Subject: Inspection drone, 30 a year

Hello,

We patrol power lines and pipelines, and need a battery multirotor drone that flies beyond its pilot's sight. It carries either a steerable camera or 6.4 kg of our own instruments. We expect to take 30 a year.

With the full 6.4 kg it should stay up for at least 20 minutes. If one motor fails it must still have the lift to come down under control. It has to sense obstacles ahead and to both sides. The camera must look from straight down to 15 degrees above the horizon, and 140 degrees to either side.

Our landing pads allow 3 m across the turning propellers. Between jobs the aircraft rides in a van bay 1.1 m long, 1.0 m wide and 850 mm high. Loose parts go on a rack above it. The crew must be able to break it down for that, and change its batteries, without tools. Two people lift it, so ready to fly with its camera it must stay under 45 kg.

We land on rough ground: leave 140 mm free under the camera, and allow for a level touchdown at 1.5 m/s with full load. It works in rain. Anyone standing beside it must be able to cut all the drives with one action.

Two things are fixed. Our instruments bolt up from below with four M4 screws on a 100 mm square and take their supply from a five-pole M12 A-coded plug. Our charging dock reaches up to two flat contacts under the belly, 48 mm apart, and gives 50.4 V at 30 A.

Please tell us plainly where you fall short.

Regards,
Head of flight operations

# The design

**What the brief asks of the lift**

I start with weight. My specification allows 34.6 kg ready to fly with the camera. The frame, arms and legs are aluminium, and with the harness I estimate nearer 40 kg. The instruments take the camera's place, so I size everything for 45 kg at take-off.

The number of rotors comes next. With 100 mm between tips inside the 3 m pad, four propellers could be 1,180 mm across, six 930 mm and eight 760 mm. Four have the most disc area, but the loss of one motor brings the aircraft down. Eight survive that, with 12 % less disc than six and two more arms to take off. I choose six. I stop at 800 mm propellers on a 1,800 mm circle, because the motors already hover within their rating there. That sweeps 2.6 m.

In hover each rotor gives 45 × 9.81 / 6 = 74 N. I estimate 3.2 N m at 2,700 rpm for that, against a rated 3.7 N m. At 3,800 rpm thrust rises with the square of speed to about 145 N, on 6.2 N m against a peak of 6.9. If one motor stops, its opposite must idle too, and four carry 110 N each on about 4.8 N m. That is above rated torque and below peak: enough to land, not to finish a mission.

The motors drive the propellers directly. I buy wound stators and magnet rings and make the base, bell and shaft. Two 15 × 28 × 7 mm bearings carry each shaft. The lower takes the thrust on a shoulder; the upper slides on a 40 N wave washer.

**Arms that come off by hand**

A folding arm is the obvious alternative. From its joint to the end of the pod an arm measures 611 mm. Folded down, the joint must stand higher than that, and with the tail 259 mm above it the aircraft passes 850 mm. Folded sideways, it runs past the next joint, only 350 mm away. So the arms pull out.

A spigot enters a socket by 60 mm and a fluted M56 × 1.5 collar draws it home. A dowel in a keyway sets the motor upright before the plug's pins touch. The key changes sides with the direction of rotation, so an arm of the wrong hand fits only upside down.

I load a motor with 165 N, above its peak thrust. At the coupling that is 165 × 0.55 = 91 N m. The spigot's weakest section is its seal groove, 38.8 mm over a 36 mm bore: 91,000 / 1,484 = 61 MPa. The 42.4 × 1 mm tube of 6061 sees 165 × 514 / 1,315 = 64 MPa where it leaves the cuff. Spigot, socket and collar are turned from 7075.

**Centre frame**

The arms end between two 2 mm plates of 6061 held 56 mm apart. One 4 mm plate weighs the same but has about 1/600 of the bending stiffness. The plates are laser-cut, which suits 30 sets and many holes.

The arm stubs change from a square root with a 1.6 mm wall to a round mouth, so I have them investment-cast in A356 at 180 a year, with the bore and clamped faces milled. Crush sleeves let the through-bolts clamp without folding those thin walls.

**Landing on rough ground**

Two skids stand 850 mm apart, on four bent legs of 20 × 2 mm 7075 tube. At 980 N a leg sees 980 × 346 / 682 = 497 MPa at the socket's mouth, about its yield. A bonded liner stiffens its root. Where the liner ends the plain tube sees 980 × 234 / 464 = 494 MPa, so both places work equally hard.

Each leg stores an estimated 17 J, 68 J for four. A 1.5 m/s touchdown brings ½ × 45 × 1.5² = 51 J. If the rotors stop lifting at once, the weight adds 441 N × 35 mm = 15 J: 66 of the 68 J. Separate brackets would each put a leg's bending moment into the plate. One milled socket for each left and right pair lets those moments cancel in a level landing. For a one-sided landing, a bearer ties the socket to both plates.

**Energy and current**

Four 12-cell packs of 17 Ah give 68 Ah at 44.4 V. Hover takes about 145 A: 68 / 145 is 28 minutes, or 24 minutes at 85 % discharge. Two larger packs would hold the same energy, but if one dropped out the other would face the whole peak of 6 × 72 = 432 A. With four, each gives 108 A, and 144 A if one is lost, only 4 % under its 150 A fuse: uneven sharing and heat must still be worked out.

The packs stand on keyed plugs under a hatch. One lock pin and two strap buckles free them, all by hand. Current goes through a 600 A solid-state switch and a bolted 35 mm² pair to a distribution board with a fuse for each arm. A latching button at the tail opens the switch and cuts all six drives. Dock current enters the same switch by a port that is open in flight.

Arm leads run inside the tubes, with service loops in the pods. Two converter boards feed separate inputs of the flight controller. The canopy's seven leads part at one bayonet plug, reached through the hatch, so the canopy lifts off whole.

**Camera, instruments and sensors**

Camera and instruments share four M4 nuts on the 100 mm square. The gimbal stands on its own carrier plate and comes off downward after four screws and one plug. Four mounts of 2.3 N/mm under about 1 kg ring at 15 Hz, a third of the rotors' 45 Hz.

The tilting ball weighs about 0.5 kg. With 5 mm of imbalance it needs 0.025 N m, and the tilt motor gives 0.12. Pan turns about a vertical axis, so it works mainly against inertia and wind, with 0.2 N m. Hard stops just beyond the working ranges protect the leads when power is off.

Two radars look ahead, one more looks out 60° to either side of the nose, and a twin camera sits under the nose.

**Skins and rain**

Canopy, hull, belly, hatch and tail are vacuum-formed ASA, 1.5 or 2 mm thick, with drafted walls: large thin shells that need one plug each. Pods, nose box and fan cowl have bosses, louvres and thick pads that forming can't give, so they are printed in ASA. Seals lie under the canopy and hatch, the hull and belly have drains, and the stators are varnished.

**Order of work**

I set stubs, walls and leg bearers on the lower plate and close it with the upper plate and hull. Computer, board and switch follow, then nose, converters, tray and battery deck. Legs are clamped in pairs on the bench and bolted on. Belly, skids, arms, gimbal and canopy come next, then packs and hatch, and the propellers last. The distribution board lifts out through a 160 mm well in the upper plate.

**Check against the brief**

- Payload 6.4 kg on the 100 mm square, M12 supply: met, in place of the camera. The socket gives raw pack voltage, up to 50.4 V at 3 A; please confirm your instruments' voltage and pins.
- 20 minutes loaded: 24 by calculation; to be tested.
- One motor lost: four rotors give 1.3 times the weight, but can't hold its heading, because opposite rotors turn opposite ways. The flight controller must land it turning; control to be worked out and tested.
- Flight beyond sight: LTE and 2.4 GHz radios fitted; range, lost-link behaviour and permits to be settled.
- Obstacle sensing: radars face ahead and 60° to either side; whether they cover straight sideways is to be tested; if not, two more must look that way.
- Camera: range met, 90° down, 20° up, 160° each way; the legs cross the view near 70° and 110° to either side, and at 15° up the pods do near 30° and 90°. The aircraft must turn to see past them; please say whether that will do.
- Pad 3 m: met, 2.6 m.
- Van bay: met without arms, about 956 × 880 × 770 mm; the arms go on the rack.
- Arms and batteries without tools: met.
- Under 45 kg: about 40 kg estimated; to be weighed. It is over my own 34.6 kg allowance.
- 140 mm under the camera: met, 158 mm.
- Touchdown at 1.5 m/s: the legs hold by calculation, but barely if the rotors stop lifting at once, and stress peaks at the ends of the socket's slits may pass yield. Both need thicker walls unless closer sums clear them. To be drop-tested.
- Rain: to be tested.
- One action cuts all drives: missed for someone standing beside it. The button does cut all six, but it sits on the body, inside the ring of propellers, and can't be reached safely while they turn. A radio stop button, set up at each landing place outside the propellers' reach, must open the same switch, and the motors mustn't start without its link. Neither a lost link nor a stray signal may trip it in flight; that has to be worked out and tested.
- Dock contacts 48 mm apart: met; charging at 30 A to be tested.

There are other weak spots. A level landing at 2 m/s bends the legs. A hard one-sided landing may stretch the holes for the leg bearers' screws in the upper plate. A skid's tip yields at about 460 N, so a hard nose-down landing bends it first. For rough ground that plate needs a doubler and the skids a thicker wall. The single main switch can stop all six motors if it fails. A second must work in parallel with it, and every stop must open both. One stuck closed would keep the motors live, so before each flight the crew must see a stop cut the power. The converters' chips run at an estimated 100 to 110 °C in a 55 °C bay and need a heat sink unless rated for that, and the fuses' breaking capacity needs checking against the packs' short-circuit current. Any fuse that can't break it could start a fire and must be replaced by one that can.

The model that follows doesn't yet have the radio stop, the second switch, the plate's doubler, the thicker skids or any change of fuses. I won't release the aircraft to you until all of these and the open points above are settled.

design.py (build123d, millimetres) builds the pieces and their assembly, and ends with product, the parts list, where each made piece names the folder of its shop programs. Its other words: bodies: what moves as one, the first standing still; joins: how the copies of a body hold; joints: a tree, each at 0 in the pose drawn; stops: copies that meet at the end of a range; cables: drawn only; order: each copy with the way it comes from, and how far; show: about six seconds of the product at work; carries: the load of its use; yearly: how many are made in a year; spec: the ratings, loads, sizes and flows of such a product; drives: what moves each axis; tools: tool points with their payload; balances: it walks, flies, swims or balances. Part 1 of 5:

FILE: design.py
"""Industrial hexacopter for 6.4 kg of payload: six direct-drive rotors, a pan and tilt camera and a battery hatch.

The nose points to -x. Heights of the body are counted from the plane of the arms, which stands ARM_Z above the floor.
"""

import math
from functools import cache

from build123d import *


# ---- Layout
ARM_Z = 510
ROTOR_R = 900
ARM_ANGLES = (30, 90, 150, 210, 270, 330)
RED_ARMS = (2, 3)  # the two beside the nose
PROP_ANGLES = (-47, -5, 52, -62, -6, 52)
SPINS = (1, -1, 1, -1, 1, -1)  # 1 is anticlockwise from above

# ---- Holes for screws
CLEAR = {3: 3.4, 4: 4.5, 5: 5.5, 6: 6.6}
PITCH = {3: 0.5, 4: 0.7, 5: 0.8, 6: 1.0, 8: 1.25}
RUN_OUT = 4  # pitches that a blind hole is drilled beyond its thread
PILOT_D, PILOT_DEEP, BOSS_D = 2.3, 12, 8  # bosses for 2.9 mm thread-forming screws
EDGE = 0.5  # lead-in chamfers
PLATE_BREAK = 0.25  # milled on both faces of the large laser-cut plates, round outline and windows

PLATE_T, PLATE_R, PLATE_TIP = 2, 195, 34  # thickness, reach along an arm, half width there
ROOT_R, ROOT_W, ROOT_H, ROOT_CORNER_D = 90, 60, 56, 76
FRAME_TOP = ROOT_H / 2 + PLATE_T
ROOT_BOLTS = [(r, side * 18) for r in (105, 180) for side in (-1, 1)]  # along and across an arm
SLEEVE_D, SLEEVE_BORE, SLEEVE_HOLE = 8, 5, 8.1
WALL_T, WALL_L, WALL_AT = 1.5, 137, 180  # side walls between the stubs: thickness, length, distance from the centre
TAB_L, TAB_AT, TAB_PLAY, GROMMET_HOLE, WALL_SCREW_AT = 20, 42, 0.2, 20, 28
TONGUE = [(-186, 68), (-270, 102), (-288, 92)]  # the upper plate runs on under the nose
WINDOW_D, WINDOW_R, WINDOW_X = 60, 128, 92  # cable ways in the lower plate
WELL_D, WELL_LIP = 160, 6  # the distribution board lifts out through this well; a lip in the hull keeps water from it
LOOM_WAYS = [(64, -96), (64, 96)]
LIGHTENING = [([(-248, 0)], 64), ([(-112, 0)], 44), ([(x, side * y) for x, y in ((-248, 60), (-80, 118)) for side in (-1, 1)], 36)]  # in the upper plate
ROOT_HOLE_R, ROOT_HOLE_D = 142, 36  # lightening holes in both plates, covered by the stubs
STANDOFF_D, STANDOFF_L = 4.2, 10  # self-clinching M3 standoffs
CLINCH_NUTS = {3: (4.2, 6.3, 1.5), 4: (5.4, 7.9, 2)}  # shank, body, height

# ---- Stubs and arm couplings
STUB_WALL, STUB_D, STUB_BORE = 1.6, 54, 48.2
STUB_STOCK, STUB_BORE_L = 0.5, 56  # cast on the bore and on the faces between the plates, and milled off
STUB_TAPER, STUB_RAMP, STUB_END = (200, 278), 6, 328
MOUTH_R = 350  # the face on which the spigot's flange seats
THREAD_D, THREAD_PITCH, THREAD_L = 56, 1.5, 13  # M56 x 1.5
FIT_D, FIT_L, FIT_PLAY = 42, 60, 0.08
SOCKET_D, SOCKET_L, SOCKET_RING_D, SOCKET_RELIEF = 48, 72, 57, (54, 3)
RING_CORD = 2  # of all O-rings; the one in the thread's relief keeps the collar from shaking loose
SOCKET_HEAD = STUB_END - MOUTH_R
SOCKET_SCREW_Z = -66  # two screws pin stub, socket and receptacle together
KEY_D, KEY_L, KEY_Z, KEY_PRESS = 4, 6, -46, 0.02  # the dowel that keeps the motor upright; it is in its keyway 6 before the pins touch
KEYWAY_W, KEYWAY_FLARE = KEY_D + 0.1, 2
SPIGOT_BORE, FLANGE_D, FLANGE_T, CUFF_D, CUFF_END, TUBE_STOP = 36, 53.5, 6, 48.5, 36, 8
SEAL_BORE, SEAL_Z, GROOVE_D, GROOVE_W = 38, -9, 38.8, 2.65  # O-ring 38 x 2
RIVET_Z, RIVET_HOLE = 28, 3.3
COLLAR_D, COLLAR_FROM, COLLAR_LIP, COLLAR_BORE, COLLAR_RELIEF = 63, -17, 4, 49, 57.4
FLUTES, FLUTE_D, FLUTE_DEEP = 18, 6, 0.9
RECEPTACLE_Z = -FIT_L - 0.5  # set back, so that the flange seats before the plug
PLUG_L, PLUG_PINS, PLUG_PIN_L = 12, [(-7, 0, 6), (7, 0, 6), (-3, 10, 2), (3, 10, 2)], 8  # two power and two signal poles
PLUG_SUNK, PLUG_LAND, PLUG_RIB_L = 9, (34, 3), 4  # the spigot's nose guards the pins; the land on which the plug seats: bore, length
PLUG_Z = PLUG_SUNK - FIT_L
PLUG_BACK = PLUG_Z + PLUG_L

# ---- Arms and pods; a pod's sizes are counted from its rotor's axis
TUBE_D, TUBE_WALL, TUBE_SEAT = 42.4, 1, 42.6
POD_D, POD_WALL, POD_LOW, POD_TOP, POD_MOUTH = 122, 1.8, -36, 46, 114
POD_RIM = POD_TOP - 0.5  # the motor stands on its seat alone
NECK = [(-126, 24, 24, 24), (-108, 24.5, 24.5, 24), (-90, 26.5, 27, 25), (-72, 31, 31.5, 27), (-54, 38, 37, 29.5), (-36, 46, 41, 31.5)]  # x, half width, top, bottom
NECK_BORE = 42.8
POD_SEAM, POD_GRILLE, POD_LOUVRE = (5, 1.2, 0.4), (-96, -89, -82, -75, -68), (4, 18)  # seam: height, width, depth; the slots on top of the neck
COVER_T, COVER_D, COVER_SCREWS = 1, POD_D - 2 * POD_WALL - 1, [(53 * math.cos(math.radians(a)), 53 * math.sin(math.radians(a))) for a in (0, 120, 240)]
COVER_Z = POD_LOW + 0.5
COVER_SLOTS, COVER_SLOT = (-38, -26, -14, -2), (44, 5)  # air in, water out
ESC_X, ESC_SIZE, ESC_SCREW_Y = 26, (30, 72, 17), 28
ESC_SUPPLY, ESC_PHASES = (-8, 0), (3, 22)  # its two sockets
SEAT_BACK, SEAT_FACE, SEAT_W, SEAT_T, SEAT_LOW, SEAT_CORNER, SEAT_NOSE = -42, -24, 50, 6, -27, 13, 28.5
SEAT_HOLE, SEAT_SLOT, SEAT_SLOT_Z = 25, (42, 14), 32
SEAT_PIN_X = (SEAT_BACK + SEAT_FACE) / 2
TUBE_FROM = MOUTH_R + TUBE_STOP
TUBE_L = ROTOR_R + SEAT_FACE - TUBE_FROM

# ---- Motors; heights are counted from the pod's top
BASE_D, BASE_RIM, BASE_H, BASE_FLOOR, BASE_GROOVE = 116, 3, 12, 1.5, (4, 1.6, 0.8)  # groove: height, width, depth
BASE_LIP_D, BASE_SLOPE_Z = 111, 7  # the rim slopes in under the bell, so the bell's run-off falls outside the dish
HUB_D, HUB_H, STEP_D, POST_D, POST_H, SHOULDER_D = 56, 7, 40, 36, 31, 25
BASE_PCD, BASE_WINDOW_D, BASE_WINDOW_R = 46, 24, 41.5
BASE_WINDOWS = (0, 90, 135, 180, 225, 270)  # the floor is shut above the speed controller's plugs
BEARING_6902, BEARING_TOP, BEARING_SLIP = (15, 28, 7), 30.5, 0.02  # one ring of each bearing is pressed, the other slips on
WAVE_WASHER, WAVE_H, SHIM = (27.6, 23, 0.3), 1.4, (28, 20, 0.5)  # 40 N of preload under the upper outer ring
STATOR_D, STATOR_H, TEETH, POLES, AIR_GAP = 100, 18, 36, 42, 0.5
BELL_D, BELL_LOW, BELL_CEILING, BELL_EDGE, BELL_CROWN, BELL_BOSS_D, BELL_TOP = 112, 13, 34.5, 36, 37.5, 38, 48
MAGNET_D, MAGNET_H, MAGNET_STOP_D = 109, STATOR_H + 2, 107
MAGNET_Z = BASE_H + (STATOR_H - MAGNET_H) / 2
VENTS, VENT_W, VENT_Z, VENT_CUTTER, VENT_IN = 12, 2, 32, 32, 4  # slots in the bell's rim, cut by a slitting saw
SHAFT_HEAD, SHAFT_END, SHAFT_BORE, CLIP_GROOVE = (20, 3), -3, 10, (14.3, 1.1)
BELL_SEAT, BELL_PRESS, SHAFT_RELIEF = 17, 0.04, (14.6, 0.9)  # the journals pass freely through the bell's bore
SHAFT_ROOT, BELL_LEAD = 0.6, 0.8  # the blends at the shaft's head, and the lead-ins that clear them
PROP_D, PROP_HUB, PROP_PILOT, PROP_PCD = 800, (42, 14), 10, 28
# A blade's sections: radius, chord, thickness, pitch angle, sweep
BLADE = [(12, 30, 12, 0, 0), (40, 30, 11, 8, 0), (72, 44, 8.5, 19, -4), (108, 63, 7, 20, -9), (150, 72, 6.5, 16, -11), (200, 67, 5.5, 13, -9),
         (255, 57, 4.5, 10, -6), (310, 44, 3.6, 8, -3), (360, 31, 2.8, 7, -1), (390, 22, 2.2, 6, 0), (PROP_D / 2, 13, 1.4, 6, 0)]
PROP_WASHER = (38, 3)

SKIN, THIN_SKIN, DRAFT = 2, 1.5, 3  # canopy and hatch; hull, belly and tail
PRINTED_WALL = 2.4  # of the mast and the cowl
RIM_Z, TOP_Z, BODY_BACK, BODY_SIDE, BODY_NOSE, BODY_BEVEL = 65, 168, 188, 247, -310, 84
BODY_CORNERS, BODY_EDGE = (24, 90, 50), 7  # radii in plan at the tail, shoulder and nose; along the top
BROW_X, BROW_ANGLE = -222, 36  # where the nose starts to fall, and how steeply
TOP_SEAM, TOP_SEAM_CORNERS, TOP_SEAM_CUT = (-216, 173, 230), (36, 10), (2, 0.5)  # round the top panel: front, back, side; radii there; width, depth
GILLS, GILL_W, GILL_H = (-125, -75, -25, 25, 75, 125), 12, 29
SEAL_T, SEAL_SQUEEZE, SEAL_W = 5, 1.5, 7  # foam between hull and canopy
HULL_TOP = RIM_Z - SEAL_T + SEAL_SQUEEZE
FLOOR_Z = FRAME_TOP + THIN_SKIN
HULL_WALLS = [(0, 179, 182), (45, 238, 284), (90, 200, 236), (135, 295, 320), (180, 292, 300)]  # facing, distance at the floor and at the top
HULL_EDGE, HEAD_CLEAR, POST_CLEAR = 6, 9, 11  # posts and screws pass through the hull and bear on the plate
HULL_DRAINS, DRAIN_D = [(x, side * y) for x, y in ((-268, 126), (120, 180)) for side in (-1, 1)], 4  # outside the upper plate
BELLY_H, BELLY_DRAFT, BELLY_EDGE, BELLY_CORNER = 62, 8, 18, 30
BELLY_Z = -FRAME_TOP - BELLY_H
NOTCH_W, NOTCH_L, NOTCH_H, NOTCH_FROM = 32, 66, 53, 72  # where the legs leave the belly
BELLY_POSTS, BELLY_DRAINS = [(x, y) for x in (-40, 40) for y in (-148, 148)], [(x, y) for x in (-100, 100) for y in (-100, 100)]

# ---- Hatch
HATCH_X, HATCH_SIZE, HATCH_CORNER, HATCH_LOW, HATCH_TOP, HATCH_OPEN = -20, (304, 428), 12, 169.5, 179.5, 110
LIP_H, LIP_IN, OPENING_IN = 6, 5, 15  # the raised lip and the opening, set in from the hatch's edge
GASKET_T, GASKET_IN = 5, (9, OPENING_IN)  # soft foam
SPAR_Y, SPAR_SIZE = 52, (270, 12, 6)  # two spars under the hatch tie its leaves and strips together
BEAD_W, BEAD_H, BEAD_GAP = 9, 2, 40  # the bead round the hatch, and its gaps at hinge and lock
STRIP_AT, STRIP_SIZE, STRIP_END_Y = 42, (20, 408, 4), 180
STRIP_GROOVE, STRIP_GROOVE_X = (3, 1.5), 5.5  # width and depth
GRIP_SIZE, GRIP_RIB = (62, 76, 18), (12, 4)
GRIP_POCKET, GRIP_SCREW_Y, GRIP_THREAD = (50, 48, 15), 30, 7
LOOP_D, LOOP_W, LOOP_OUT, LOOP_IN, LOOP_BEND, LOOP_Z = 5, 44, 24, 10, 8, 6
LOOP_HOLE, LOOP_SLOT, LOOP_DEEP = LOOP_D + 0.1, LOOP_D + 1.2, LOOP_IN + 0.5  # a hole locates the loop, a slot takes up the scatter of its width; epoxy fills both
PIN_AT, PIN_Z, PIN_D, PIN_PLAY, PIN_THREAD, KNOB = 163, HATCH_TOP + 6, 6, 0.06, 8, (14, 16)  # hinge and lock pins, each side of the hatch's middle
LOCK_IN, LOCK_TURNS, COLLAR_TURNS = 8, 10, 9  # how far the lock pin enters the leaf; turns that free it, and a collar
LOCK_PLAY, LOCK_LAND = 0.4, 1.5  # at the lock pin's tip; room under its knob for the O-ring that keeps it tight
LEAF_SIZE, LEAF_AT, LEAF_ROOT, TONGUE_W, TONGUE_T, KNUCKLE_BREAK = (16, 140, 7), 32, 7, 24, 12, 3
BLOCK_W, BLOCK_L, BLOCK_WING, BLOCK_SCREW_Y, EAR_W, EAR_R, EAR_PLAY, STOP_RISE = 20, 92, 12, 36, 12, 7, 0.3, 3
BLOCK_FACE = -(TONGUE_T / 2 + STOP_RISE * math.sin(math.radians(HATCH_OPEN - 90))) / math.cos(math.radians(HATCH_OPEN - 90))  # its edge stops the open hatch
EAR_OUT = TONGUE_W / 2 + EAR_PLAY + EAR_W
BLOCK_SCREW_X = BLOCK_FACE - BLOCK_W / 2
CANOPY_POSTS = [(HATCH_X + end * (PIN_AT - BLOCK_SCREW_X), side * BLOCK_SCREW_Y) for end in (-1, 1) for side in (-1, 1)]

# ---- Battery bay
PACK_X, PACK_SIZE, PACK_GAPS = -10, (120, 180, 88), (4, 24)
PACKS = [(PACK_X + end * (PACK_SIZE[0] + PACK_GAPS[0]) / 2, side * (PACK_SIZE[1] + PACK_GAPS[1]) / 2) for end in (-1, 1) for side in (-1, 1)]
DECK_Z, DECK_T, DECK_LIP, DECK_BEND, DECK_PLAY, DECK_RELIEF, PAD_T = 73, 1.5, 16, 1.5, 0.5, 8, 4
DECK_SIZE = tuple(2 * size + gap + 2 * (DECK_PLAY + DECK_T) for size, gap in zip(PACK_SIZE, PACK_GAPS))
DECK_OUTER_POSTS = [(PACK_X + end * 105, side * 115) for end in (-1, 1) for side in (-1, 1)]
DECK_BOLTS = [(30, -1), (90, -1), (90, 1), (150, 1), (210, -1), (270, -1), (270, 1), (330, 1)]  # arm and side of the inner frame bolts that carry a post
DECK_CUP = (9, 2.5)  # each screw's head lies in a cup below the deck's face: diameter of its floor, depth
DECK_SLOTS, DECK_SLOT = (16, 147, 167), (92, 16)
PACK_Z = DECK_Z + DECK_T + PAD_T
DOCK_Y, DOCK_NOSE, DOCK_BODY = 80, (40, 18, 14), (42, 24, 14)  # the plugs on which the packs stand
DOCK_STUD_X, DOCK_EAR, STUD = 26, (10, 3), (3, 10)  # their ears hang on flush self-clinching studs; ear: width, thickness; stud: thread, length
DOCK_KEY, DOCK_WALL, DOCK_FLOOR = 5, 1.5, 3  # two cut corners key the nose to the deck and to the pack
DOCK_POLE_X, DOCK_PIN_L = 10, 10  # plus lies at +x, on plug and pack
DOCK_PINS = [([(-DOCK_POLE_X, 0), (DOCK_POLE_X, 0)], 8), ([(x, y) for x in (-2, 2) for y in (-2, 2)], 1.5)]  # power; the pack's data and thermistor
DOCKS = [(x, math.copysign(DOCK_Y, y)) for x, y in PACKS]
PAD_SIZE, PAD_Y = (230, 14), (52, 130, 183)  # the inner two run beside the posts: at 12 g the deck sags 1 mm
STRAP_Y, STRAP_W, STRAP_T = 155, 25, 1.2
STRAP_WEAVE, STRAP_SLOT = 16, (3, STRAP_W + 2)  # each strap is woven through two slots, and stays with the deck
POST_D_ALL, POST_THREAD = 10, 11  # all posts: diameter or width across flats, depth of the M4 threads

# ---- Electrics
POWER_PLUG, PHASE_PLUG, PACK_PLUG = (21, 10), (19, 8), (28, 12)  # sections
PLUG_IN, PLUG_OUT, PLUG_KEY = 8, 8, 3  # lengths in and out of the socket; the cut corners
SOCKET_RISE, PLUG_HOOD = 4, (1, 3)  # a sealed socket stands on a collar, and its plug's hood comes down over that: wall, length
POLE_AT, PACK_POLE_AT, PHASE_PITCH = 5.5, 7, 5  # plus lies at +x of a plug
SWITCH_X, SWITCH_SIZE, SWITCH_SCREWS = 129, (80, 48, 43), [(137, 0), (162, 0)]  # the upper plate is its heat sink
SWITCH_STEP, SWITCH_FLANGE, SWITCH_SEAT = 125, 6, 24  # in front of this x it is a low flange, far under the deck; its thickness; the height of the screws' seats
SWITCH_INPUTS, SWITCH_INPUT_Z, SWITCH_CHARGE_Z = (148, 133), 20, 35  # its sockets: x for the front and the rear packs; heights
SWITCH_POLE_X = 110  # its two M8 terminals, whose cover lifts off past the charging socket
MAIN_POLE, TERMINAL_H, LUG_THREAD = 16, 8, 11  # all four M8 terminals: diameter, height; depth of the switch's threads
LUG_COVER_WALL, LUG_COVER_GAP, LUG_COVER_SCREW_X, LUG_COVER_SEAT = 1.8, 0.6, 14, 6.5  # an insulating cover shuts each pair of lugs in, and parts them
LUG_COVER_STEP = (21, 3)  # from here on it passes over the well's lip, so much higher
TRAY_T, TRAY_DAMPERS = 2, [(x, y) for x in (-44, 44) for y in (-86, 86)]
TRAY_PLAN, TRAY_WINDOW = [(8, 54), (52, 76), (52, 94), (-52, 94), (-78, 26)], ((-24, 54), 40)  # half its outline; place and diameter
# Hollow mounts: diameter, height, wall. Four of 0.35 N/mm under the 0.15 kg tray, and four of 2.3 N/mm under the 1 kg gimbal, ring at 15 Hz; the rotors turn at 45
TRAY_DAMPER, GIMBAL_DAMPER, DAMPER_END, DAMPER_THREAD = (14, 14, 0.6), (18, 16, 1.4), 10, 4.5
TRAY_Z = FRAME_TOP + TRAY_DAMPER[1]
PILOT_X, PILOT_SIZE, PILOT_SCREW_X = -35, (80, 44, 22), 32  # the flight controller
POWER_D, POWER_T, POWER_HOLES = 156, 3, [(70 * math.cos(math.radians(a)), 70 * math.sin(math.radians(a))) for a in (60, 120, 240, 300)]
POWER_Z = -FRAME_TOP + STANDOFF_L
POWER_IN, POWER_IN_HOLE = (-14, 14), 11  # the board's M8 terminals: x, and y each side
POWER_MIDDLE = (POWER_IN[0] + LUG_COVER_SCREW_X, 0)  # a fifth standoff bears the board under them, and takes their cover's screw
POWER_OUT_R, POWER_OUT_HOLE, SOCKET_WALL, SOCKET_H = 60, 4.4, 1.2, 11  # its socket for each arm
POWER_AUX, PAYLOAD_OUTLET = (27.5, 49), (-67, -9.5)  # its fused outlets: one each side for a converter, one for the payload
CONVERTER_Y, CONVERTER_SIZE, BOARD_T = 143, (56, 104), 1.6  # one board in each flank, far from the gills
CONVERTER_HOLES = [(x, y) for x in (-23, 23) for y in (-47, 47)]
CONVERTER_Z = ROOT_H / 2 + STANDOFF_L
CONVERTER_OUTS, CONVERTER_RAILS = (-10, 10), ((5, 2), (12, 4.3))  # along the edge at +y; volts and amps
OUTLET_PEG_Y, OUTLET_PEG_D = 47, 3  # the 12 V socket's peg
PACK_VOLTS, ARM_AMPS, AUX_AMPS, PAYLOAD_AMPS = 44.4, 72, 1.6, 3  # an arm at its motor's peak torque
PORT_AT, PORT_D, PORT_FLANGE, PORT_FACE, PORT_TAIL, PORT_NUT = (-100, -60), 16, (20, 3), 10, 9, (19, 3)  # the payload's M12 socket in the belly
GIMBAL_PORT_AT = (PORT_AT[0], -PORT_AT[1])  # the gimbal's, opposite it
M12_THREAD, M12_RING, M12_BODY, M12_BEND, M12_ARM = (12, 8.5), (20, 14), 19, 26, 29  # its angled plug: diameters and lengths from the tip; the arm's length
BOARD_HOLE = 3.2
COMPUTER_X, COMPUTER_SIZE, COMPUTER_EARS = 28, (110, 80, 32), (42, 47)
COMPUTER_SCREWS, UNIT_EAR = [(x * COMPUTER_EARS[0], y * COMPUTER_EARS[1]) for x in (-1, 1) for y in (-1, 1)], (11, 3)  # ear: width, thickness
RANGER_X, RANGER_SIZE, RANGER_EYE_D, RANGER_SCREW_Y = -108, (36, 56, 26), 24, 21
CARRIER_X, CARRIER_SIZE, CONTACT_Y, CONTACT_HEAD, CONTACT_L = 130, (32, 84, 6), 24, (22, 3), 20
CONTACT_NUT, CHARGE_WAY = (5, 8, 4.7), (WINDOW_X, POLE_AT)  # thread, across flats, height; where the charging leads rise

# ---- Nose
CHIN_PLAN, CHIN_LOW, CHIN_WALL = [(-190, 68), (-272, 104), (-308, 92)], -58, 1.8
CHIN_FACETS, CHIN_BROW, CHIN_FRONT_T = (24, 34), 59, 7
CHIN_SCREWS = [(x, side * y) for x, y in ((-208, 66), (-278, 92)) for side in (-1, 1)]
CHIN_X = CHIN_PLAN[-1][0]
RADAR_SIZE, RADAR_EARS, RADAR_ZS = (140, 50, 36), (76, 18), (31, -23)  # width, height, depth; ears' holes; heights
RADAR_WAYS, RADAR_WAY_D = (16, -23), 14
EYE_SIZE, EYE_X, EYE_SCREW_Y = (56, 84, 36), -298, 22  # the twin camera under the chin
SIDE_RADAR, SIDE_RADAR_WALLS, FRONT_WALL = (84, 50, 26), (2, 4), 3
MAST_X, MAST_D, MAST_BORE, MAST_FOOT, MAST_SCREW_Y = -278, 38, 14, 46, 14
POD_ANT_SIZE, POD_ANT_Z, POD_ANT_H, POD_ANT_WALL = (80, 104), 204, 28, 1.8  # the nose antenna's housing
ANT_PANEL, ANT_RIB = (12, 0.8), (14, 8, 1.5)  # the raised panel: inset, height; the rib behind it: place, width, height
ANT_SCREWS = [(x, y) for x in (-8, 28) for y in (-42, 42)]
RECEIVER_SIZE = (50, 50, 16)

# ---- Tail and flank
TAIL_BACK, TAIL_CHORD, TAIL_SPAN, TAIL_TOP, TAIL_H, TAIL_EDGE = 284, 132, 552, 250, 21, 9
TAIL_ARCS, TAIL_TIP = (560, 120), 14  # radii of the leading edge in the middle and at the shoulders; of the tips
TAIL_BOLT_X, TAIL_BASE_T, TAIL_WASHER = 212, 1, (30, 20, 3, 6)  # washer: two diameters, two heights
TAIL_POSTS = [(TAIL_BOLT_X, 0), (250, -240), (250, 240)]  # the bolt draws the shell down on these three
TAIL_Z = TAIL_TOP - TAIL_H
BOX_W, BOX_BACK, BOX_LOW, BOX_WALL = 240, 240, 104, 1.8  # the radio box under the tail
BOX_MOUNTS, BOX_WAY = [(y, z) for y in (-108, 108) for z in (116, 150)], (0, 152, 14)  # y, z; y, z, diameter
LOOM_Z, LOOM_D, LOOM_FLANGE, LOOM_NUT = 124, 22, (28, 2.5), (27, 4)  # the bayonet socket in the canopy's rear wall, at which all its leads part from the airframe
LOOM_NOSE, LOOM_TAIL, LOOM_RING, LOOM_SHELL = (19, 12), 16, (26, 16), (20, 34)  # diameters and lengths of its nose, and of its plug's ring and shell
BOX_SCREWS = [(x, y) for x in (192, 234) for y in (-114, 114)]
RADIO_SIZE, RADIO_Y = (28, 72, 60), 58
AERIAL_X, AERIAL_Z, AERIAL_SIZE = 213, 163, (22, 90, 3)  # upright on the radio box's plastic side walls, 20 from the radios and the tail base
TAIL_RECEIVER, TAIL_WAY, TAIL_WAY_D = (222, 75), (218, 28), 16
STAY_D, STAY_Y, STAY_LOW, STAY_X, STAY_BEND, STAY_FOOT = 12, 172, 128, 234, 24, (30, 16, 8)
CAP_X, CAP_Z, CAP_D, CAP_H = -6, 116, 72, 28  # the cowl on the left flank covers the fan, which blows filtered air in; it leaves by the gills and round the legs
FAN_S, FAN_T, FAN_P, FAN_BORE, FAN_HUB, FAN_BLADES, FAN_PORTS = 40, 10, 32, 37.4, 21, 7, (6, 13, 10)  # ports: count, radius, diameter
FAN_FILTER = (37, 4)
BUTTON_Y, BUTTON_Z, BUTTON_HOLE = -146, 104, 16.2  # the safety button

TRACK, LEG_X, SKID_L, SKID_WALL = 850, 155, 950, 1
LEG_D, LEG_WALL, LEG_SLOPE, LEG_BEND, LEG_START = 20, 2, 12, 290, (20, -16)  # start: from the middle, below the plate
# With its liner a leg bears 980 N and stores 17 J before it yields: the four take a level touchdown at 1.7 m/s
LINER_D, LINER_BORE, LINER_L = 15.6, 11, 175  # bonded into the leg's straight root with a gap of 0.2 a side
LINER_TIP, LINER_HOLE = (15, 15), 6.5  # its tapered lead-in: diameter, length; room for the pin
# One wrought socket holds a pair of legs, so that their moments cancel within it
FOOT_W, FOOT_T, FOOT_ROOT, FOOT_BOLTS = 46, 6, 1.5, [(x, y) for x in (-19, 19) for y in (8, 37)]  # its flange
CLAMP_W, CLAMP_H, CLAMP_L, CLAMP_BORE, CLAMP_BLEND, CLAMP_BREAK = 26, 27, 60, LEG_D + 0.05, 9, 2  # a sleeve; radii of the inside and outside corners
CLAMP_EAR, CLAMP_SCREW, CLAMP_WINDOW, CLAMP_WINDOW_Z = (47, 21), (53.5, 15.5), (26, 16, 6.5), -15  # along the leg and below it
CLAMP_SLIT, CLAMP_SAW, CLAMP_SAW_TO = 2, 50, (44, 7)  # the slit's width, its saw, and the last place that the saw's crown reaches
LEG_PIN_AT, LEG_PIN_D, LEG_PIN_WALL = 20, 6, 1.2  # a spring pin clocks each leg and keeps it from turning
BEARER_L, BEARER_T = 84, 8  # it holds the socket's bolts; its web gives a one-sided landing's moment to both plates as shear
WEB_X, WEB_SIZE, WEB_WINDOW, WEB_WINDOW_Z, WEB_SCREW_Y, WEB_THREAD = -9, (10, 76), (44, 32), 32, 32, 12
BEARER_HOLES = [(x, side * y) for side in (-1, 1) for x, y in FOOT_BOLTS]
LEG_BOLTS = [(end * LEG_X + x, y) for end in (-1, 1) for x, y in BEARER_HOLES]
TEE_D, TEE_L, TEE_H, TEE_GAP, TEE_LUG, TEE_LUG_D, TEE_LUG_T, LEG_END = 25, 54, 44, 1, (17, 17), 10, 5, 12
TEE_BORE = LEG_D - 0.04  # the halves grip before they meet
TEE_RELIEF = (20.5, 8)  # round the leg's end, so that the screws stand between the two seats and press on both
TEE_PEG, SKID_HOLE = (4, 1.8), 4.5  # a cast peg sets the legs' places on the skid
TEE_BOLT_Z, TEE_BOLT_HOLE, TEE_BOSS = 36, 4.1, (10, 12.5)  # a bolt through neck and leg holds the neck shut; its bosses: diameter, reach
SKID_Z = TEE_D / 2

# ---- Camera gimbal
PAYLOAD_DROP, PAYLOAD_T, PAYLOAD_SIZE, PAYLOAD_OPENING = 63, 2, (140, 152), (67, 11)  # the gimbal's top passes this diamond: reach, corner radius
PAYLOAD_SQUARE = 100  # four M4 nuts take the gimbal's carrier, or a load in its place
GIMBAL_CARRIER, GIMBAL_CARRIER_HOLE, GIMBAL_PLATE = 112, 68, (63, 9)
PAYLOAD_NUTS = [(x * PAYLOAD_SQUARE / 2, y * PAYLOAD_SQUARE / 2) for x in (-1, 1) for y in (-1, 1)]
PAYLOAD_POSTS, PAYLOAD_POST_HOLE = [(x, y) for x in (-50, 50) for y in (-68, 68)], 12.5  # they pass freely through the belly
PAYLOAD_Z = BELLY_Z - PAYLOAD_DROP
GIMBAL_DAMPERS = [(50, 0), (0, 50), (-50, 0), (0, -50)]
GIMBAL_Z = PAYLOAD_Z - PAYLOAD_T + GIMBAL_DAMPER[1]
CAN_D, CAN_H, CAN_WALL, CAN_FLOOR, CAN_FLANGE, CAN_PCD = 58, 34, 1.5, 3, (72, 4), 65
PAN_MOTOR, TILT_MOTOR = (52, 26, 30), (42, 22, 24)  # diameter, length, screw circle
MOTOR_CASE, MOTOR_BORE, CAN_WAY_D, DRIVER_D, CHEEK_WAY = 8, 8, 12, 44, 7.5
BALL_D, BALL_W, BALL_WALL, BALL_SPLIT = 130, 92, 2.5, -24
YOKE_W, YOKE_GAP, YOKE_TOP, YOKE_ROOF, YOKE_WALL, YOKE_BOSS = 80, 1.5, 86, 68, 3, 36
YOKE_Z = GIMBAL_Z - CAN_H - PAN_MOTOR[1]
BALL_Z = YOKE_Z - YOKE_TOP
BEARING_688, PIVOT_FLANGE, PIVOT_SHANK, PIVOT_SEAT, PIVOT_SCREW_R = (8, 16, 5), (28, 2), 10, 60, 10
TILT_BEARING_SEAT = BEARING_688[1] + 0.1  # with a gap for the glue
CAMERA_SIZE, CAMERA_SCREW_Z, LENSES = (72, 40, 64), 16, [(0, -12, 32), (-11, 21, 18), (11, 21, 18)]  # lenses: y, z, diameter
CAMERA_FRONT_SCREWS = [(-15, 5), (15, 5)]
PAN_RANGE, TILT_RANGE = (-160, 160), (-90, 20)
# Hard stops just beyond the controller's ranges keep a hand or the wind from winding up the leads while the gimbal is unpowered
PAN_STOP, PAN_STOP_Z, PAN_STOP_THREAD, HORN_GAP = 165, 5, 6, 0.8  # a horn on the yoke meets a screw's head on the housing: angle; the screw's height and thread
TILT_STOP_R, TILT_STOP_OVER, TILT_GROOVE = 11.8, 3, (4.2, 4)  # a pin in the yoke runs in a groove of the ball: radius, degrees beyond the range; width, depth
STOP_PIN, STOP_PIN_HEAD, STOP_PIN_PLAY = (3, 16), (5, 1), 0.2  # its head is shut in under the pivot's flange

UP, DOWN = (Align.CENTER, Align.CENTER, Align.MIN), (Align.CENTER, Align.CENTER, Align.MAX)


# ======== Features that many pieces share


def sin(angle):
    return math.sin(math.radians(angle))


def cos(angle):
    return math.cos(math.radians(angle))


def tan(angle):
    return math.tan(math.radians(angle))


def turn(point, angle):
    return (point[0] * cos(angle) - point[1] * sin(angle), point[0] * sin(angle) + point[1] * cos(angle))


def ring_of(count, diameter, start=0):
    return [turn((diameter / 2, 0), start + 360 * k / count) for k in range(count)]


def both_sides(half):
    """An outline that is symmetric about the x axis, from its half at +y."""
    return [*half, *[(x, -y) for x, y in reversed(half)]]


def facing(point, way, across=None):
    """A place at point whose z axis points along way."""
    return Location(Plane(origin=point, x_dir=across, z_dir=way))


def spin(profile, mode=Mode.ADD):
    """Revolves an outline of (radius, z) about the z axis."""
    with BuildSketch(Plane.XZ) as section:
        Polygon(*profile, align=None)
    revolve(section.sketch, Axis.Z, mode=mode)


def rod(start, way, diameter, length, mode=Mode.ADD):
    with Locations(facing(start, way)):
        Cylinder(diameter / 2, length, align=UP, mode=mode)


def bore(start, way, diameter, depth):
    rod(start, way, diameter, depth, Mode.SUBTRACT)


def bores(points, z, diameter, depth):
    """Upright holes from z: downward, or upward if depth is negative."""
    with Locations(*[(x, y, z) for x, y in points]):
        Cylinder(diameter / 2, abs(depth), align=DOWN if depth > 0 else UP, mode=Mode.SUBTRACT)


def blind_thread(start, way, size, depth):
    bore(start, way, size, depth)
    bore(start, way, tap_drill(size), depth + RUN_OUT * PITCH[size])


def tap_drill(size):
    return round(size - PITCH[size] + 0.01, 1)


def circles(points, diameter):
    """Round holes in the sketch that is open."""
    with Locations(*points):
        Circle(diameter / 2, mode=Mode.SUBTRACT)


def round_corners(sketch, points, radius):
    fillet([v for v in sketch.vertices() if any(math.dist((v.X, v.Y), p) < 0.01 for p in points)], radius)


def keyed(size, key, grow=0):
    """A connector's section. Its two corners at -y are cut, so it goes in one way only."""
    with BuildSketch() as section:
        Rectangle(size[0] + 2 * grow, size[1] + 2 * grow)
        chamfer(section.vertices().group_by(Axis.Y)[0], key + grow * (2 - math.sqrt(2)))
    return section.sketch


def plug_pocket(place, size):
    """The socket for a plug that comes in along the place's z axis."""
    extrude(place * keyed(size, PLUG_KEY), -PLUG_IN, mode=Mode.SUBTRACT)


def sealed_socket(place, size):
    """A socket on a raised collar; the place is its mouth."""
    extrude(place * keyed(size, PLUG_KEY, SOCKET_WALL), -SOCKET_RISE)
    plug_pocket(place, size)


def tube(outside, inside, length):
    with BuildPart() as piece:
        Cylinder(outside / 2, length, align=UP)
        Cylinder(inside / 2, length, align=UP, mode=Mode.SUBTRACT)
    return piece.part


# ======== Centre frame

FRAME_BOLTS = [turn(p, a) for a in ARM_ANGLES for p in ROOT_BOLTS]
DECK_INNER_POSTS = [turn((ROOT_BOLTS[0][0], side * ROOT_BOLTS[1][1]), a) for a, side in DECK_BOLTS]
DECK_POSTS = DECK_OUTER_POSTS + DECK_INNER_POSTS
NUTTED_BOLTS = [point for point in FRAME_BOLTS if point not in DECK_INNER_POSTS]
WALL_ANGLES = [a - 30 for a in ARM_ANGLES]
PLATE_CORNERS = [turn((PLATE_R, side * PLATE_TIP), a) for a in ARM_ANGLES for side in (-1, 1)]
CONVERTER_FEET = [(y, side * CONVERTER_Y + x) for side in (-1, 1) for x, y in CONVERTER_HOLES]
WEB_SCREWS = [(end * (LEG_X + WEB_X), side * WEB_SCREW_Y) for end in (-1, 1) for side in (-1, 1)]
POWER_FEET = [*POWER_HOLES, POWER_MIDDLE]
COMPUTER_FEET = [(COMPUTER_X + x, y) for x, y in COMPUTER_SCREWS]


def frame_holes():
    """What both centre plates have: holes for the through-bolts, lightening holes, and slots for the side walls' tabs."""
    circles(FRAME_BOLTS, CLEAR[4])
    circles([turn((ROOT_HOLE_R, 0), a) for a in ARM_ANGLES], ROOT_HOLE_D)
    with Locations(*[Rot(0, 0, a) * Pos(WALL_AT, side * TAB_AT) for a in WALL_ANGLES for side in (-1, 1)]):
        Rectangle(WALL_T + TAB_PLAY, TAB_L + TAB_PLAY, mode=Mode.SUBTRACT)


def make_lower_plate():
    with BuildPart() as plate:
        with BuildSketch() as flat:
            Polygon(*PLATE_CORNERS, align=None)
            fillet(flat.vertices(), 12)
            frame_holes()
            circles([turn((WINDOW_R, 0), a) for a in (60, 120, 240, 300)], WINDOW_D)
            circles([(-WINDOW_X, 0), (WINDOW_X, 0)], WINDOW_D)
            circles(PAYLOAD_POSTS + BELLY_POSTS + LEG_BOLTS, CLEAR[4])
            circles(POWER_FEET + COMPUTER_FEET, STANDOFF_D)
        extrude(amount=PLATE_T)
    return plate.part


def make_upper_plate():
    with BuildPart() as plate:
        with BuildSketch() as flat:
            half = [p for p in PLATE_CORNERS if p[1] > 0][:-1]
            Polygon(*both_sides([*half, (TONGUE[0][0], TONGUE[0][1] + 14), *TONGUE[1:]]), align=None)
            fillet(flat.vertices(), 12)
            frame_holes()
            circles([(0, 0)], WELL_D)
            circles(LOOM_WAYS, GROMMET_HOLE)
            for points, diameter in LIGHTENING:
                circles(points, diameter)
            circles(DECK_OUTER_POSTS + CANOPY_POSTS, CLEAR[4])
            circles(TRAY_DAMPERS + CHIN_SCREWS, CLEAR[3])
            circles(WEB_SCREWS, CLEAR[5])
            circles(CONVERTER_FEET + SWITCH_SCREWS, STANDOFF_D)
        extrude(amount=PLATE_T)
    return plate.part


def frame_wall(cable_way, radar):
    """A wall between two stubs has only the holes that its place needs."""
    with BuildPart() as wall:
        with BuildSketch():
            Rectangle(WALL_L, ROOT_H)
            with GridLocations(2 * TAB_AT, 0, 2, 1):
                Rectangle(TAB_L, 2 * FRAME_TOP)
            if cable_way:
                circles([(0, 0)], GROMMET_HOLE)
            if radar:
                circles([(-WALL_SCREW_AT, 0), (WALL_SCREW_AT, 0)], CLEAR[3])
        extrude(amount=WALL_T)
    return wall.part


def make_side_wall():
    return frame_wall(cable_way=True, radar=True)


def make_front_wall():
    return frame_wall(cable_way=True, radar=False)


def make_blank_wall():
    return frame_wall(cable_way=False, radar=False)


def make_crush_sleeve():
    return tube(SLEEVE_D, SLEEVE_BORE, ROOT_H)


def stub_body(inset, end_diameter, start, end, stock=0):
    """The stub's outside, or with an inset its core: a square root that runs out into a round end. x = 0 is the root's inner face."""
    first, last = (r - ROOT_R for r in STUB_TAPER)
    with BuildPart() as body:
        with BuildSketch() as section:
            knees = [(first, ROOT_CORNER_D / 2 - inset), (last, end_diameter / 2)]
            if inset:  # the wall stays thin until it thickens round the socket
                knees.insert(1, (last - STUB_RAMP, STUB_D / 2 + (ROOT_CORNER_D - STUB_D) / 2 * STUB_RAMP / (last - first) - inset))
            Polygon((start, 0), (end, 0), (end, end_diameter / 2), *reversed(knees), (start, ROOT_CORNER_D / 2 - inset), align=None)
            round_corners(section, knees, 8 if inset else 60)
        revolve(axis=Axis.X)
        Box(1000, ROOT_W - 2 * inset, ROOT_H - 2 * inset + 2 * stock, mode=Mode.INTERSECT)
    return body.part


STUB_L, STUB_CORE = STUB_END - ROOT_R, STUB_BORE - 2 * STUB_STOCK
STUB_SLEEVES = [(r - ROOT_R, y) for r, y in ROOT_BOLTS]
STUB_SCREW_X = MOUTH_R + SOCKET_SCREW_Z - ROOT_R


@cache
def make_stub():
    with BuildPart() as stub:
        add(stub_body(0, STUB_D, 0, STUB_L))
        add(stub_body(STUB_WALL, STUB_CORE, -1, STUB_L + 1), mode=Mode.SUBTRACT)
        bore((STUB_L, 0, 0), (-1, 0, 0), STUB_BORE, STUB_BORE_L)
        bores(STUB_SLEEVES, ROOT_H / 2, SLEEVE_HOLE, ROOT_H)
        bore((STUB_SCREW_X, -ROOT_W / 2, 0), (0, 1, 0), CLEAR[3], ROOT_W)
    return stub.part


def post(length):
    with BuildPart() as piece:
        Cylinder(POST_D_ALL / 2, length, align=UP)
        chamfer(piece.edges().filter_by(GeomType.CIRCLE), EDGE)
        blind_thread((0, 0, 0), (0, 0, 1), 4, POST_THREAD)
        blind_thread((0, 0, length), (0, 0, -1), 4, POST_THREAD)
    return piece.part


DECK_POST_L, CANOPY_POST_L = DECK_Z - DECK_CUP[1] - FRAME_TOP, TOP_Z - SKIN - FRAME_TOP
BELLY_POST_L, PAYLOAD_POST_L = BELLY_H - THIN_SKIN, BELLY_H + PAYLOAD_DROP


def make_deck_post():
    return post(DECK_POST_L)


def make_canopy_post():
    return post(CANOPY_POST_L)


def make_belly_post():
    return post(BELLY_POST_L)


def make_payload_post():
    """Hexagon bar, which a spanner holds, in one length from the lower plate to the payload plate."""
    with BuildPart() as piece:
        with BuildSketch():
            RegularPolygon(POST_D_ALL / 2, 6, major_radius=False)
        extrude(amount=PAYLOAD_POST_L)
        blind_thread((0, 0, 0), (0, 0, 1), 4, POST_THREAD)
        blind_thread((0, 0, PAYLOAD_POST_L), (0, 0, -1), 4, POST_THREAD)
    return piece.part


# ======== Arm coupling: its pieces lie along z, which points outward; z = 0 is the socket's mouth, and the key lies at +y

SOCKET_OUTSIDE = [(THREAD_D / 2 - 1, 0), (THREAD_D / 2, -1), (THREAD_D / 2, -THREAD_L), (SOCKET_RELIEF[0] / 2, -THREAD_L),
                  (SOCKET_RELIEF[0] / 2, -THREAD_L - SOCKET_RELIEF[1]), (SOCKET_RING_D / 2, -THREAD_L - SOCKET_RELIEF[1]), (SOCKET_RING_D / 2, SOCKET_HEAD),
                  (SOCKET_D / 2, SOCKET_HEAD), (SOCKET_D / 2, -SOCKET_L + EDGE), (SOCKET_D / 2 - EDGE, -SOCKET_L)]
SOCKET_INSIDE = [(FIT_D / 2 + EDGE, 0), (FIT_D / 2, -1.5), (FIT_D / 2, -SOCKET_L)]


@cache
def make_coupling_socket():
    with BuildPart() as socket:
        spin([*SOCKET_OUTSIDE, *reversed(SOCKET_INSIDE)])
        bore((0, 0, KEY_Z), (0, 1, 0), KEY_D - KEY_PRESS, SOCKET_D)
        bore((0, -SOCKET_D, SOCKET_SCREW_Z), (0, 1, 0), 3, 2 * SOCKET_D)
    return socket.part


SPIGOT_R = (FIT_D - FIT_PLAY) / 2
SPIGOT_NOSE = [(SPIGOT_R - 0.6, -FIT_L), (SPIGOT_R, -FIT_L + 2), (SPIGOT_R, 0), (FLANGE_D / 2, 0), (FLANGE_D / 2, FLANGE_T)]
SPIGOT_CUFF = [(CUFF_D / 2 - 1, CUFF_END), (CUFF_D / 2, CUFF_END - 1), (CUFF_D / 2, FLANGE_T), (FLANGE_D / 2, FLANGE_T)]
SPIGOT_SEAT = [(TUBE_SEAT / 2 + EDGE, CUFF_END), (TUBE_SEAT / 2, CUFF_END - EDGE), (TUBE_SEAT / 2, TUBE_STOP), (SPIGOT_BORE / 2, TUBE_STOP),
               (SPIGOT_BORE / 2, PLUG_BACK + PLUG_LAND[1]), (PLUG_LAND[0] / 2, PLUG_BACK + PLUG_LAND[1])]
SPIGOT_GUARD = [(SPIGOT_BORE / 2 + EDGE, -FIT_L), (SPIGOT_BORE / 2, EDGE - FIT_L), (SPIGOT_BORE / 2, PLUG_BACK), (PLUG_LAND[0] / 2, PLUG_BACK)]

def keyway_plan():
    """The slot in the spigot's nose, with its flared mouth; x of the sketch is z of the piece."""
    half, mouth = KEYWAY_W / 2, KEYWAY_W / 2 + KEYWAY_FLARE
    with BuildSketch() as plan:
        Polygon(*both_sides([(PLUG_BACK, half), (KEYWAY_FLARE - FIT_L, half), (-FIT_L, mouth), (-FIT_L - KEYWAY_W, mouth)]), align=None)
        with Locations((PLUG_BACK, 0)):
            Circle(half)
    return plan.sketch


@cache
def make_coupling_spigot():
    with BuildPart() as spigot:
        spin([*SPIGOT_NOSE[:-1], *reversed(SPIGOT_CUFF), *SPIGOT_SEAT, *reversed(SPIGOT_GUARD)])
        with Locations((0, 0, SEAL_Z - GROOVE_W / 2)):
            add(tube(FLANGE_D, GROOVE_D, GROOVE_W), mode=Mode.SUBTRACT)
        with BuildSketch(Plane(origin=(0, 0, 0), x_dir=(0, 0, 1), z_dir=(0, 1, 0))):
            add(keyway_plan())
        extrude(amount=FIT_D, mode=Mode.SUBTRACT)
        bore((0, -CUFF_D, RIVET_Z), (0, 1, 0), RIVET_HOLE, 2 * CUFF_D)
    return spigot.part


COLLAR_END = FLANGE_T + COLLAR_LIP
COLLAR_OUTSIDE = [(COLLAR_D / 2 - 1, COLLAR_FROM), (COLLAR_D / 2, COLLAR_FROM + 1), (COLLAR_D / 2, COLLAR_END - 3), (COLLAR_D / 2 - 3, COLLAR_END)]
COLLAR_INSIDE = [(COLLAR_RELIEF / 2 + EDGE, COLLAR_FROM), (COLLAR_RELIEF / 2, COLLAR_FROM + 1), (COLLAR_RELIEF / 2, -THREAD_L), (THREAD_D / 2, -THREAD_L), (THREAD_D / 2, 0),
                 (COLLAR_RELIEF / 2, 0), (COLLAR_RELIEF / 2, FLANGE_T), (COLLAR_BORE / 2, FLANGE_T), (COLLAR_BORE / 2, COLLAR_END)]
FLUTE_PLACES = ring_of(FLUTES, COLLAR_D + FLUTE_D - 2 * FLUTE_DEEP)
FLUTE_END = COLLAR_FROM + 7


@cache
def make_collar():
    with BuildPart() as collar:
        spin([*COLLAR_OUTSIDE, *reversed(COLLAR_INSIDE)])
        bores(FLUTE_PLACES, COLLAR_END, FLUTE_D, COLLAR_END - FLUTE_END)
    return collar.part


def make_arm_plug():
    """It seats on the spigot's land, and its rib lies in the keyway, behind the dowel."""
    with BuildPart() as plug:
        Cylinder(SPIGOT_BORE / 2 - 0.1, PLUG_L, align=UP)
        with Locations((0, 0, PLUG_L)):
            Box(KEY_D, FIT_D / 2 - 1, PLUG_RIB_L, align=(Align.CENTER, Align.MIN, Align.MAX))
        for y, x, d in PLUG_PINS:
            rod((x, y, 0), (0, 0, -1), d, PLUG_PIN_L)
        chamfer(plug.edges().group_by(Axis.Z)[0], EDGE)
    return plug.part


def make_arm_receptacle():
    """Its nose, with the shrouded sockets, enters the spigot."""
    with BuildPart() as receptacle:
        Cylinder(FIT_D / 2 - 0.05, PLUG_L, align=DOWN)
        Cylinder(SPIGOT_BORE / 2 - 0.3, PLUG_SUNK, align=UP)
        for y, x, d in PLUG_PINS:
            bore((x, y, PLUG_SUNK), (0, 0, -1), d, PLUG_PIN_L + 1)
        chamfer(receptacle.edges().group_by(Axis.Z)[-1], EDGE)
        for side in (-1, 1):
            bore((0, side * FIT_D / 2, SOCKET_SCREW_Z - RECEPTACLE_Z), (0, -side, 0), 3.1, 3)
    return receptacle.part


# ======== Arm and pod

TUBE_RIVET_X, TUBE_PIN_X, TUBE_PIN_D = RIVET_Z - TUBE_STOP, TUBE_L + SEAT_PIN_X - SEAT_FACE, 4.1


@cache
def make_arm_tube():
    with BuildPart() as arm:
        rod((0, 0, 0), (1, 0, 0), TUBE_D, TUBE_L)
        bore((0, 0, 0), (1, 0, 0), TUBE_D - 2 * TUBE_WALL, TUBE_L)
        bore((TUBE_RIVET_X, -TUBE_D, 0), (0, 1, 0), RIVET_HOLE, 2 * TUBE_D)
        bore((TUBE_PIN_X, 0, 0), (0, 0, -1), TUBE_PIN_D, TUBE_D)
    return arm.part


def neck(rows, inset):
    with BuildPart() as body:
        for x, half, top, low in rows:
            with BuildSketch(Plane.YZ.offset(x)):
                with Locations((0, (top - low) / 2)):
                    Ellipse(half - inset + 0.01, (top + low) / 2 - inset)
        loft()
    return body.part


@cache
def make_pod():
    """A drum under the motor, with a neck that flares out of the arm."""
    outer, inner = POD_D / 2, POD_D / 2 - POD_WALL
    high, wide, deep = POD_SEAM
    seam = [(outer, POD_LOW + high - wide / 2), (outer - deep, POD_LOW + high), (outer, POD_LOW + high + wide / 2)]
    with BuildPart() as pod:
        with BuildSketch(Plane.XZ) as section:
            Polygon((0, POD_LOW), (outer, POD_LOW), *seam, (outer, POD_TOP - 8), (outer - 1.5, POD_RIM), (0, POD_RIM), align=None)
            round_corners(section, [(outer, POD_LOW)], 1.2)
        revolve(axis=Axis.Z)
        add(neck(NECK, 0))
        with BuildSketch(Plane.XZ):
            Polygon((0, POD_LOW), (inner, POD_LOW), (inner, POD_TOP - 8), (POD_MOUTH / 2, POD_RIM), (0, POD_RIM), align=None)
        revolve(axis=Axis.Z, mode=Mode.SUBTRACT)
        add(neck(NECK[2:], POD_WALL + 0.6), mode=Mode.SUBTRACT)
        bore((NECK[0][0], 0, 0), (1, 0, 0), NECK_BORE, -NECK[0][0])
        with Locations(*[(x, 0, NECK_BORE / 2 + 1) for x in POD_GRILLE]):
            Box(*POD_LOUVRE, POD_TOP, align=UP, mode=Mode.SUBTRACT)
        for x, y in COVER_SCREWS:
            with Locations(Pos(x, y, COVER_Z + COVER_T) * Rot(0, 0, math.degrees(math.atan2(y, x)))):
                Cylinder(BOSS_D / 2, PILOT_DEEP + 2, align=UP)
                Box(inner - math.hypot(x, y) + 0.5, BOSS_D, PILOT_DEEP + 2, align=(Align.MIN, Align.CENTER, Align.MIN))
        bores(COVER_SCREWS, COVER_Z + COVER_T, PILOT_D, -PILOT_DEEP)
    return pod.part


ESC_SCREWS = [(ESC_X, -ESC_SCREW_Y), (ESC_X, ESC_SCREW_Y)]


@cache
def make_pod_cover():
    with BuildPart() as cover:
        with BuildSketch():
            Circle(COVER_D / 2)
            circles(COVER_SCREWS + ESC_SCREWS, CLEAR[3])
            with Locations(*[(x, 0) for x in COVER_SLOTS]):
                SlotOverall(*COVER_SLOT, rotation=90, mode=Mode.SUBTRACT)
        extrude(amount=COVER_T)
    return cover.part


BASE_SCREWS = ring_of(4, BASE_PCD, 45)
SEAT_SECTION = [(-SEAT_W / 2, POD_TOP), (-SEAT_W / 2, SEAT_LOW + SEAT_CORNER), (-SEAT_W / 2 + SEAT_CORNER, SEAT_LOW),
                (SEAT_W / 2 - SEAT_CORNER, SEAT_LOW), (SEAT_W / 2, SEAT_LOW + SEAT_CORNER), (SEAT_W / 2, POD_TOP)]


def seat_plan():
    with BuildSketch() as plan:
        Circle(SEAT_NOSE)
        Rectangle(-SEAT_BACK, 2 * SEAT_NOSE, align=(Align.MAX, Align.CENTER))
        Rectangle(4 * SEAT_W, SEAT_W, mode=Mode.INTERSECT)
    return plan.sketch


@cache
def make_motor_seat():
    """An eye round the tube's end carries the shelf on which the motor stands."""
    with BuildPart() as seat:
        with BuildSketch(Plane.XY.offset(POD_TOP)):
            add(seat_plan())
        extrude(amount=-SEAT_T)
        with BuildSketch(Plane.YZ.offset(SEAT_BACK)):
            Polygon(*SEAT_SECTION, align=None)
            Circle(TUBE_SEAT / 2, mode=Mode.SUBTRACT)
            with Locations((0, SEAT_SLOT_Z)):
                SlotOverall(*SEAT_SLOT, mode=Mode.SUBTRACT)
        extrude(amount=SEAT_FACE - SEAT_BACK)
        bores([(0, 0)], POD_TOP, SEAT_HOLE, SEAT_T)
        bores(BASE_SCREWS, POD_TOP, CLEAR[4], SEAT_T)
        bores([(SEAT_PIN_X, 0)], 0, 4, -SEAT_LOW)
    return seat.part


ESC_SOCKETS = [Pos(*ESC_SUPPLY, ESC_SIZE[2] + SOCKET_RISE) * Rot(0, 0, 90), Pos(*ESC_PHASES, ESC_SIZE[2] + SOCKET_RISE)]


@cache
def make_speed_controller():
    with BuildPart() as case:
        Box(*ESC_SIZE, align=UP)
        fillet(case.edges().filter_by(Axis.Z), 3)
        with Locations((0, -ESC_SIZE[1] / 3, ESC_SIZE[2])), GridLocations(0, 4, 1, 4):
            Box(ESC_SIZE[0], 2, 3, align=DOWN, mode=Mode.SUBTRACT)
        for place, size in zip(ESC_SOCKETS, (POWER_PLUG, PHASE_PLUG)):
            sealed_socket(place, size)
        bores([(0, -ESC_SCREW_Y), (0, ESC_SCREW_Y)], 0, 3, -6)
    return case.part


# ======== Motor: z = 0 is the underside of its base

SHAFT_D, BEARING_D, BEARING_W = BEARING_6902
UPPER_BEARING_Z, UPPER_SEAT_R = BEARING_TOP - BEARING_W, (BEARING_D + BEARING_SLIP) / 2
SHIM_Z = UPPER_BEARING_Z - WAVE_H - SHIM[2]
BASE_OUTSIDE = [(POST_D / 2 - EDGE, POST_H), (POST_D / 2, POST_H - EDGE), (POST_D / 2, BASE_H), (BASE_LIP_D / 2, BASE_H), (BASE_D / 2, BASE_SLOPE_Z)]
LOWER_SEAT = [(BEARING_D / 2 + EDGE, 0), (BEARING_D / 2, EDGE), (BEARING_D / 2, BEARING_W), (SHOULDER_D / 2, BEARING_W)]
UPPER_SEAT = [(UPPER_SEAT_R + EDGE, POST_H), (UPPER_SEAT_R, POST_H - EDGE), (UPPER_SEAT_R, SHIM_Z), (SHOULDER_D / 2, SHIM_Z)]
BASE_WINDOW_PLACES = [turn((BASE_WINDOW_R, 0), angle) for angle in BASE_WINDOWS]


@cache
def make_motor_base():
    """The lower bearing gives the thrust to the shoulder in the post; the upper one floats on a wave washer."""
    with BuildPart() as base:
        spin([*BASE_OUTSIDE, (BASE_D / 2, 0), *LOWER_SEAT, *reversed(UPPER_SEAT)])
        with Locations((0, 0, BASE_GROOVE[0])):
            add(tube(BASE_D + 2, BASE_D - 2 * BASE_GROOVE[2], BASE_GROOVE[1]), mode=Mode.SUBTRACT)
        for z, diameter in ((BASE_FLOOR, HUB_D), (HUB_H, STEP_D)):
            with Locations((0, 0, z)):
                add(tube(BASE_D - 2 * BASE_RIM, diameter, BASE_H), mode=Mode.SUBTRACT)
        bores(BASE_WINDOW_PLACES, BASE_FLOOR, BASE_WINDOW_D, BASE_FLOOR)
        bores(BASE_SCREWS, HUB_H, 4, HUB_H)
    return base.part


SPACER = (SHAFT_D + 3, SHAFT_D + 0.1, UPPER_BEARING_Z - BEARING_W)


def make_bearing_spacer():
    """It stands between the inner rings."""
    return tube(*SPACER)


BELL_OUTSIDE = [(BELL_BOSS_D / 2 - EDGE, BELL_TOP), (BELL_BOSS_D / 2, BELL_TOP - EDGE), (BELL_BOSS_D / 2, BELL_CROWN + 2), (BELL_BOSS_D / 2 + 2, BELL_CROWN),
                (BELL_D / 2 - 1, BELL_EDGE), (BELL_D / 2, BELL_EDGE - 1), (BELL_D / 2, BELL_LOW)]
BELL_BORE = BELL_SEAT - BELL_PRESS
BELL_INSIDE = [(MAGNET_D / 2 + 0.3, BELL_LOW), (MAGNET_D / 2, BELL_LOW + EDGE), (MAGNET_D / 2, MAGNET_Z + MAGNET_H), (MAGNET_STOP_D / 2, MAGNET_Z + MAGNET_H),
               (MAGNET_STOP_D / 2, BELL_CEILING), (BELL_BORE / 2, BELL_CEILING)]
SHAFT_NECK, BELL_RECESS = BELL_TOP - SHAFT_HEAD[1], SHAFT_HEAD[0] + 0.2
BELL_MOUTH = [(BELL_RECESS / 2, BELL_TOP), (BELL_RECESS / 2, SHAFT_NECK), (BELL_BORE / 2 + BELL_LEAD, SHAFT_NECK), (BELL_BORE / 2, SHAFT_NECK - BELL_LEAD)]
PROP_SCREWS = ring_of(4, PROP_PCD, 45)
VENT_PLACES = ring_of(VENTS, BELL_D + VENT_CUTTER - 2 * VENT_IN)


@cache
def make_bell():
    with BuildPart() as bell:
        spin([*BELL_OUTSIDE, *BELL_INSIDE, *reversed(BELL_MOUTH)])
        bores(PROP_SCREWS, BELL_TOP, 4, BELL_TOP - BELL_CEILING)
        bores(VENT_PLACES, VENT_Z, VENT_CUTTER, -VENT_W)
    return bell.part


SHAFT_TOP, SHAFT_HOLLOW, SLIP_R = BELL_TOP + PROP_HUB[1] - 2, 44, (SHAFT_D - BEARING_SLIP) / 2
SHAFT_JOURNAL = [(SLIP_R - EDGE, SHAFT_END), (SLIP_R, SHAFT_END + EDGE), (SLIP_R, UPPER_BEARING_Z - 2), (SHAFT_D / 2, UPPER_BEARING_Z - 1), (SHAFT_D / 2, BEARING_TOP)]
SHAFT_SEAT = [(BELL_SEAT / 2 - 0.3, BEARING_TOP), (BELL_SEAT / 2, BEARING_TOP + 0.3), (BELL_SEAT / 2, SHAFT_NECK - SHAFT_ROOT), (BELL_SEAT / 2 + SHAFT_ROOT, SHAFT_NECK),
              (SHAFT_HEAD[0] / 2, SHAFT_NECK)]
PILOT_R = (PROP_PILOT - 0.2) / 2
SHAFT_PILOT = [(PILOT_R - EDGE, SHAFT_TOP), (PILOT_R, SHAFT_TOP - EDGE), (PILOT_R, BELL_TOP + SHAFT_ROOT), (PILOT_R + SHAFT_ROOT, BELL_TOP), (SHAFT_HEAD[0] / 2, BELL_TOP)]
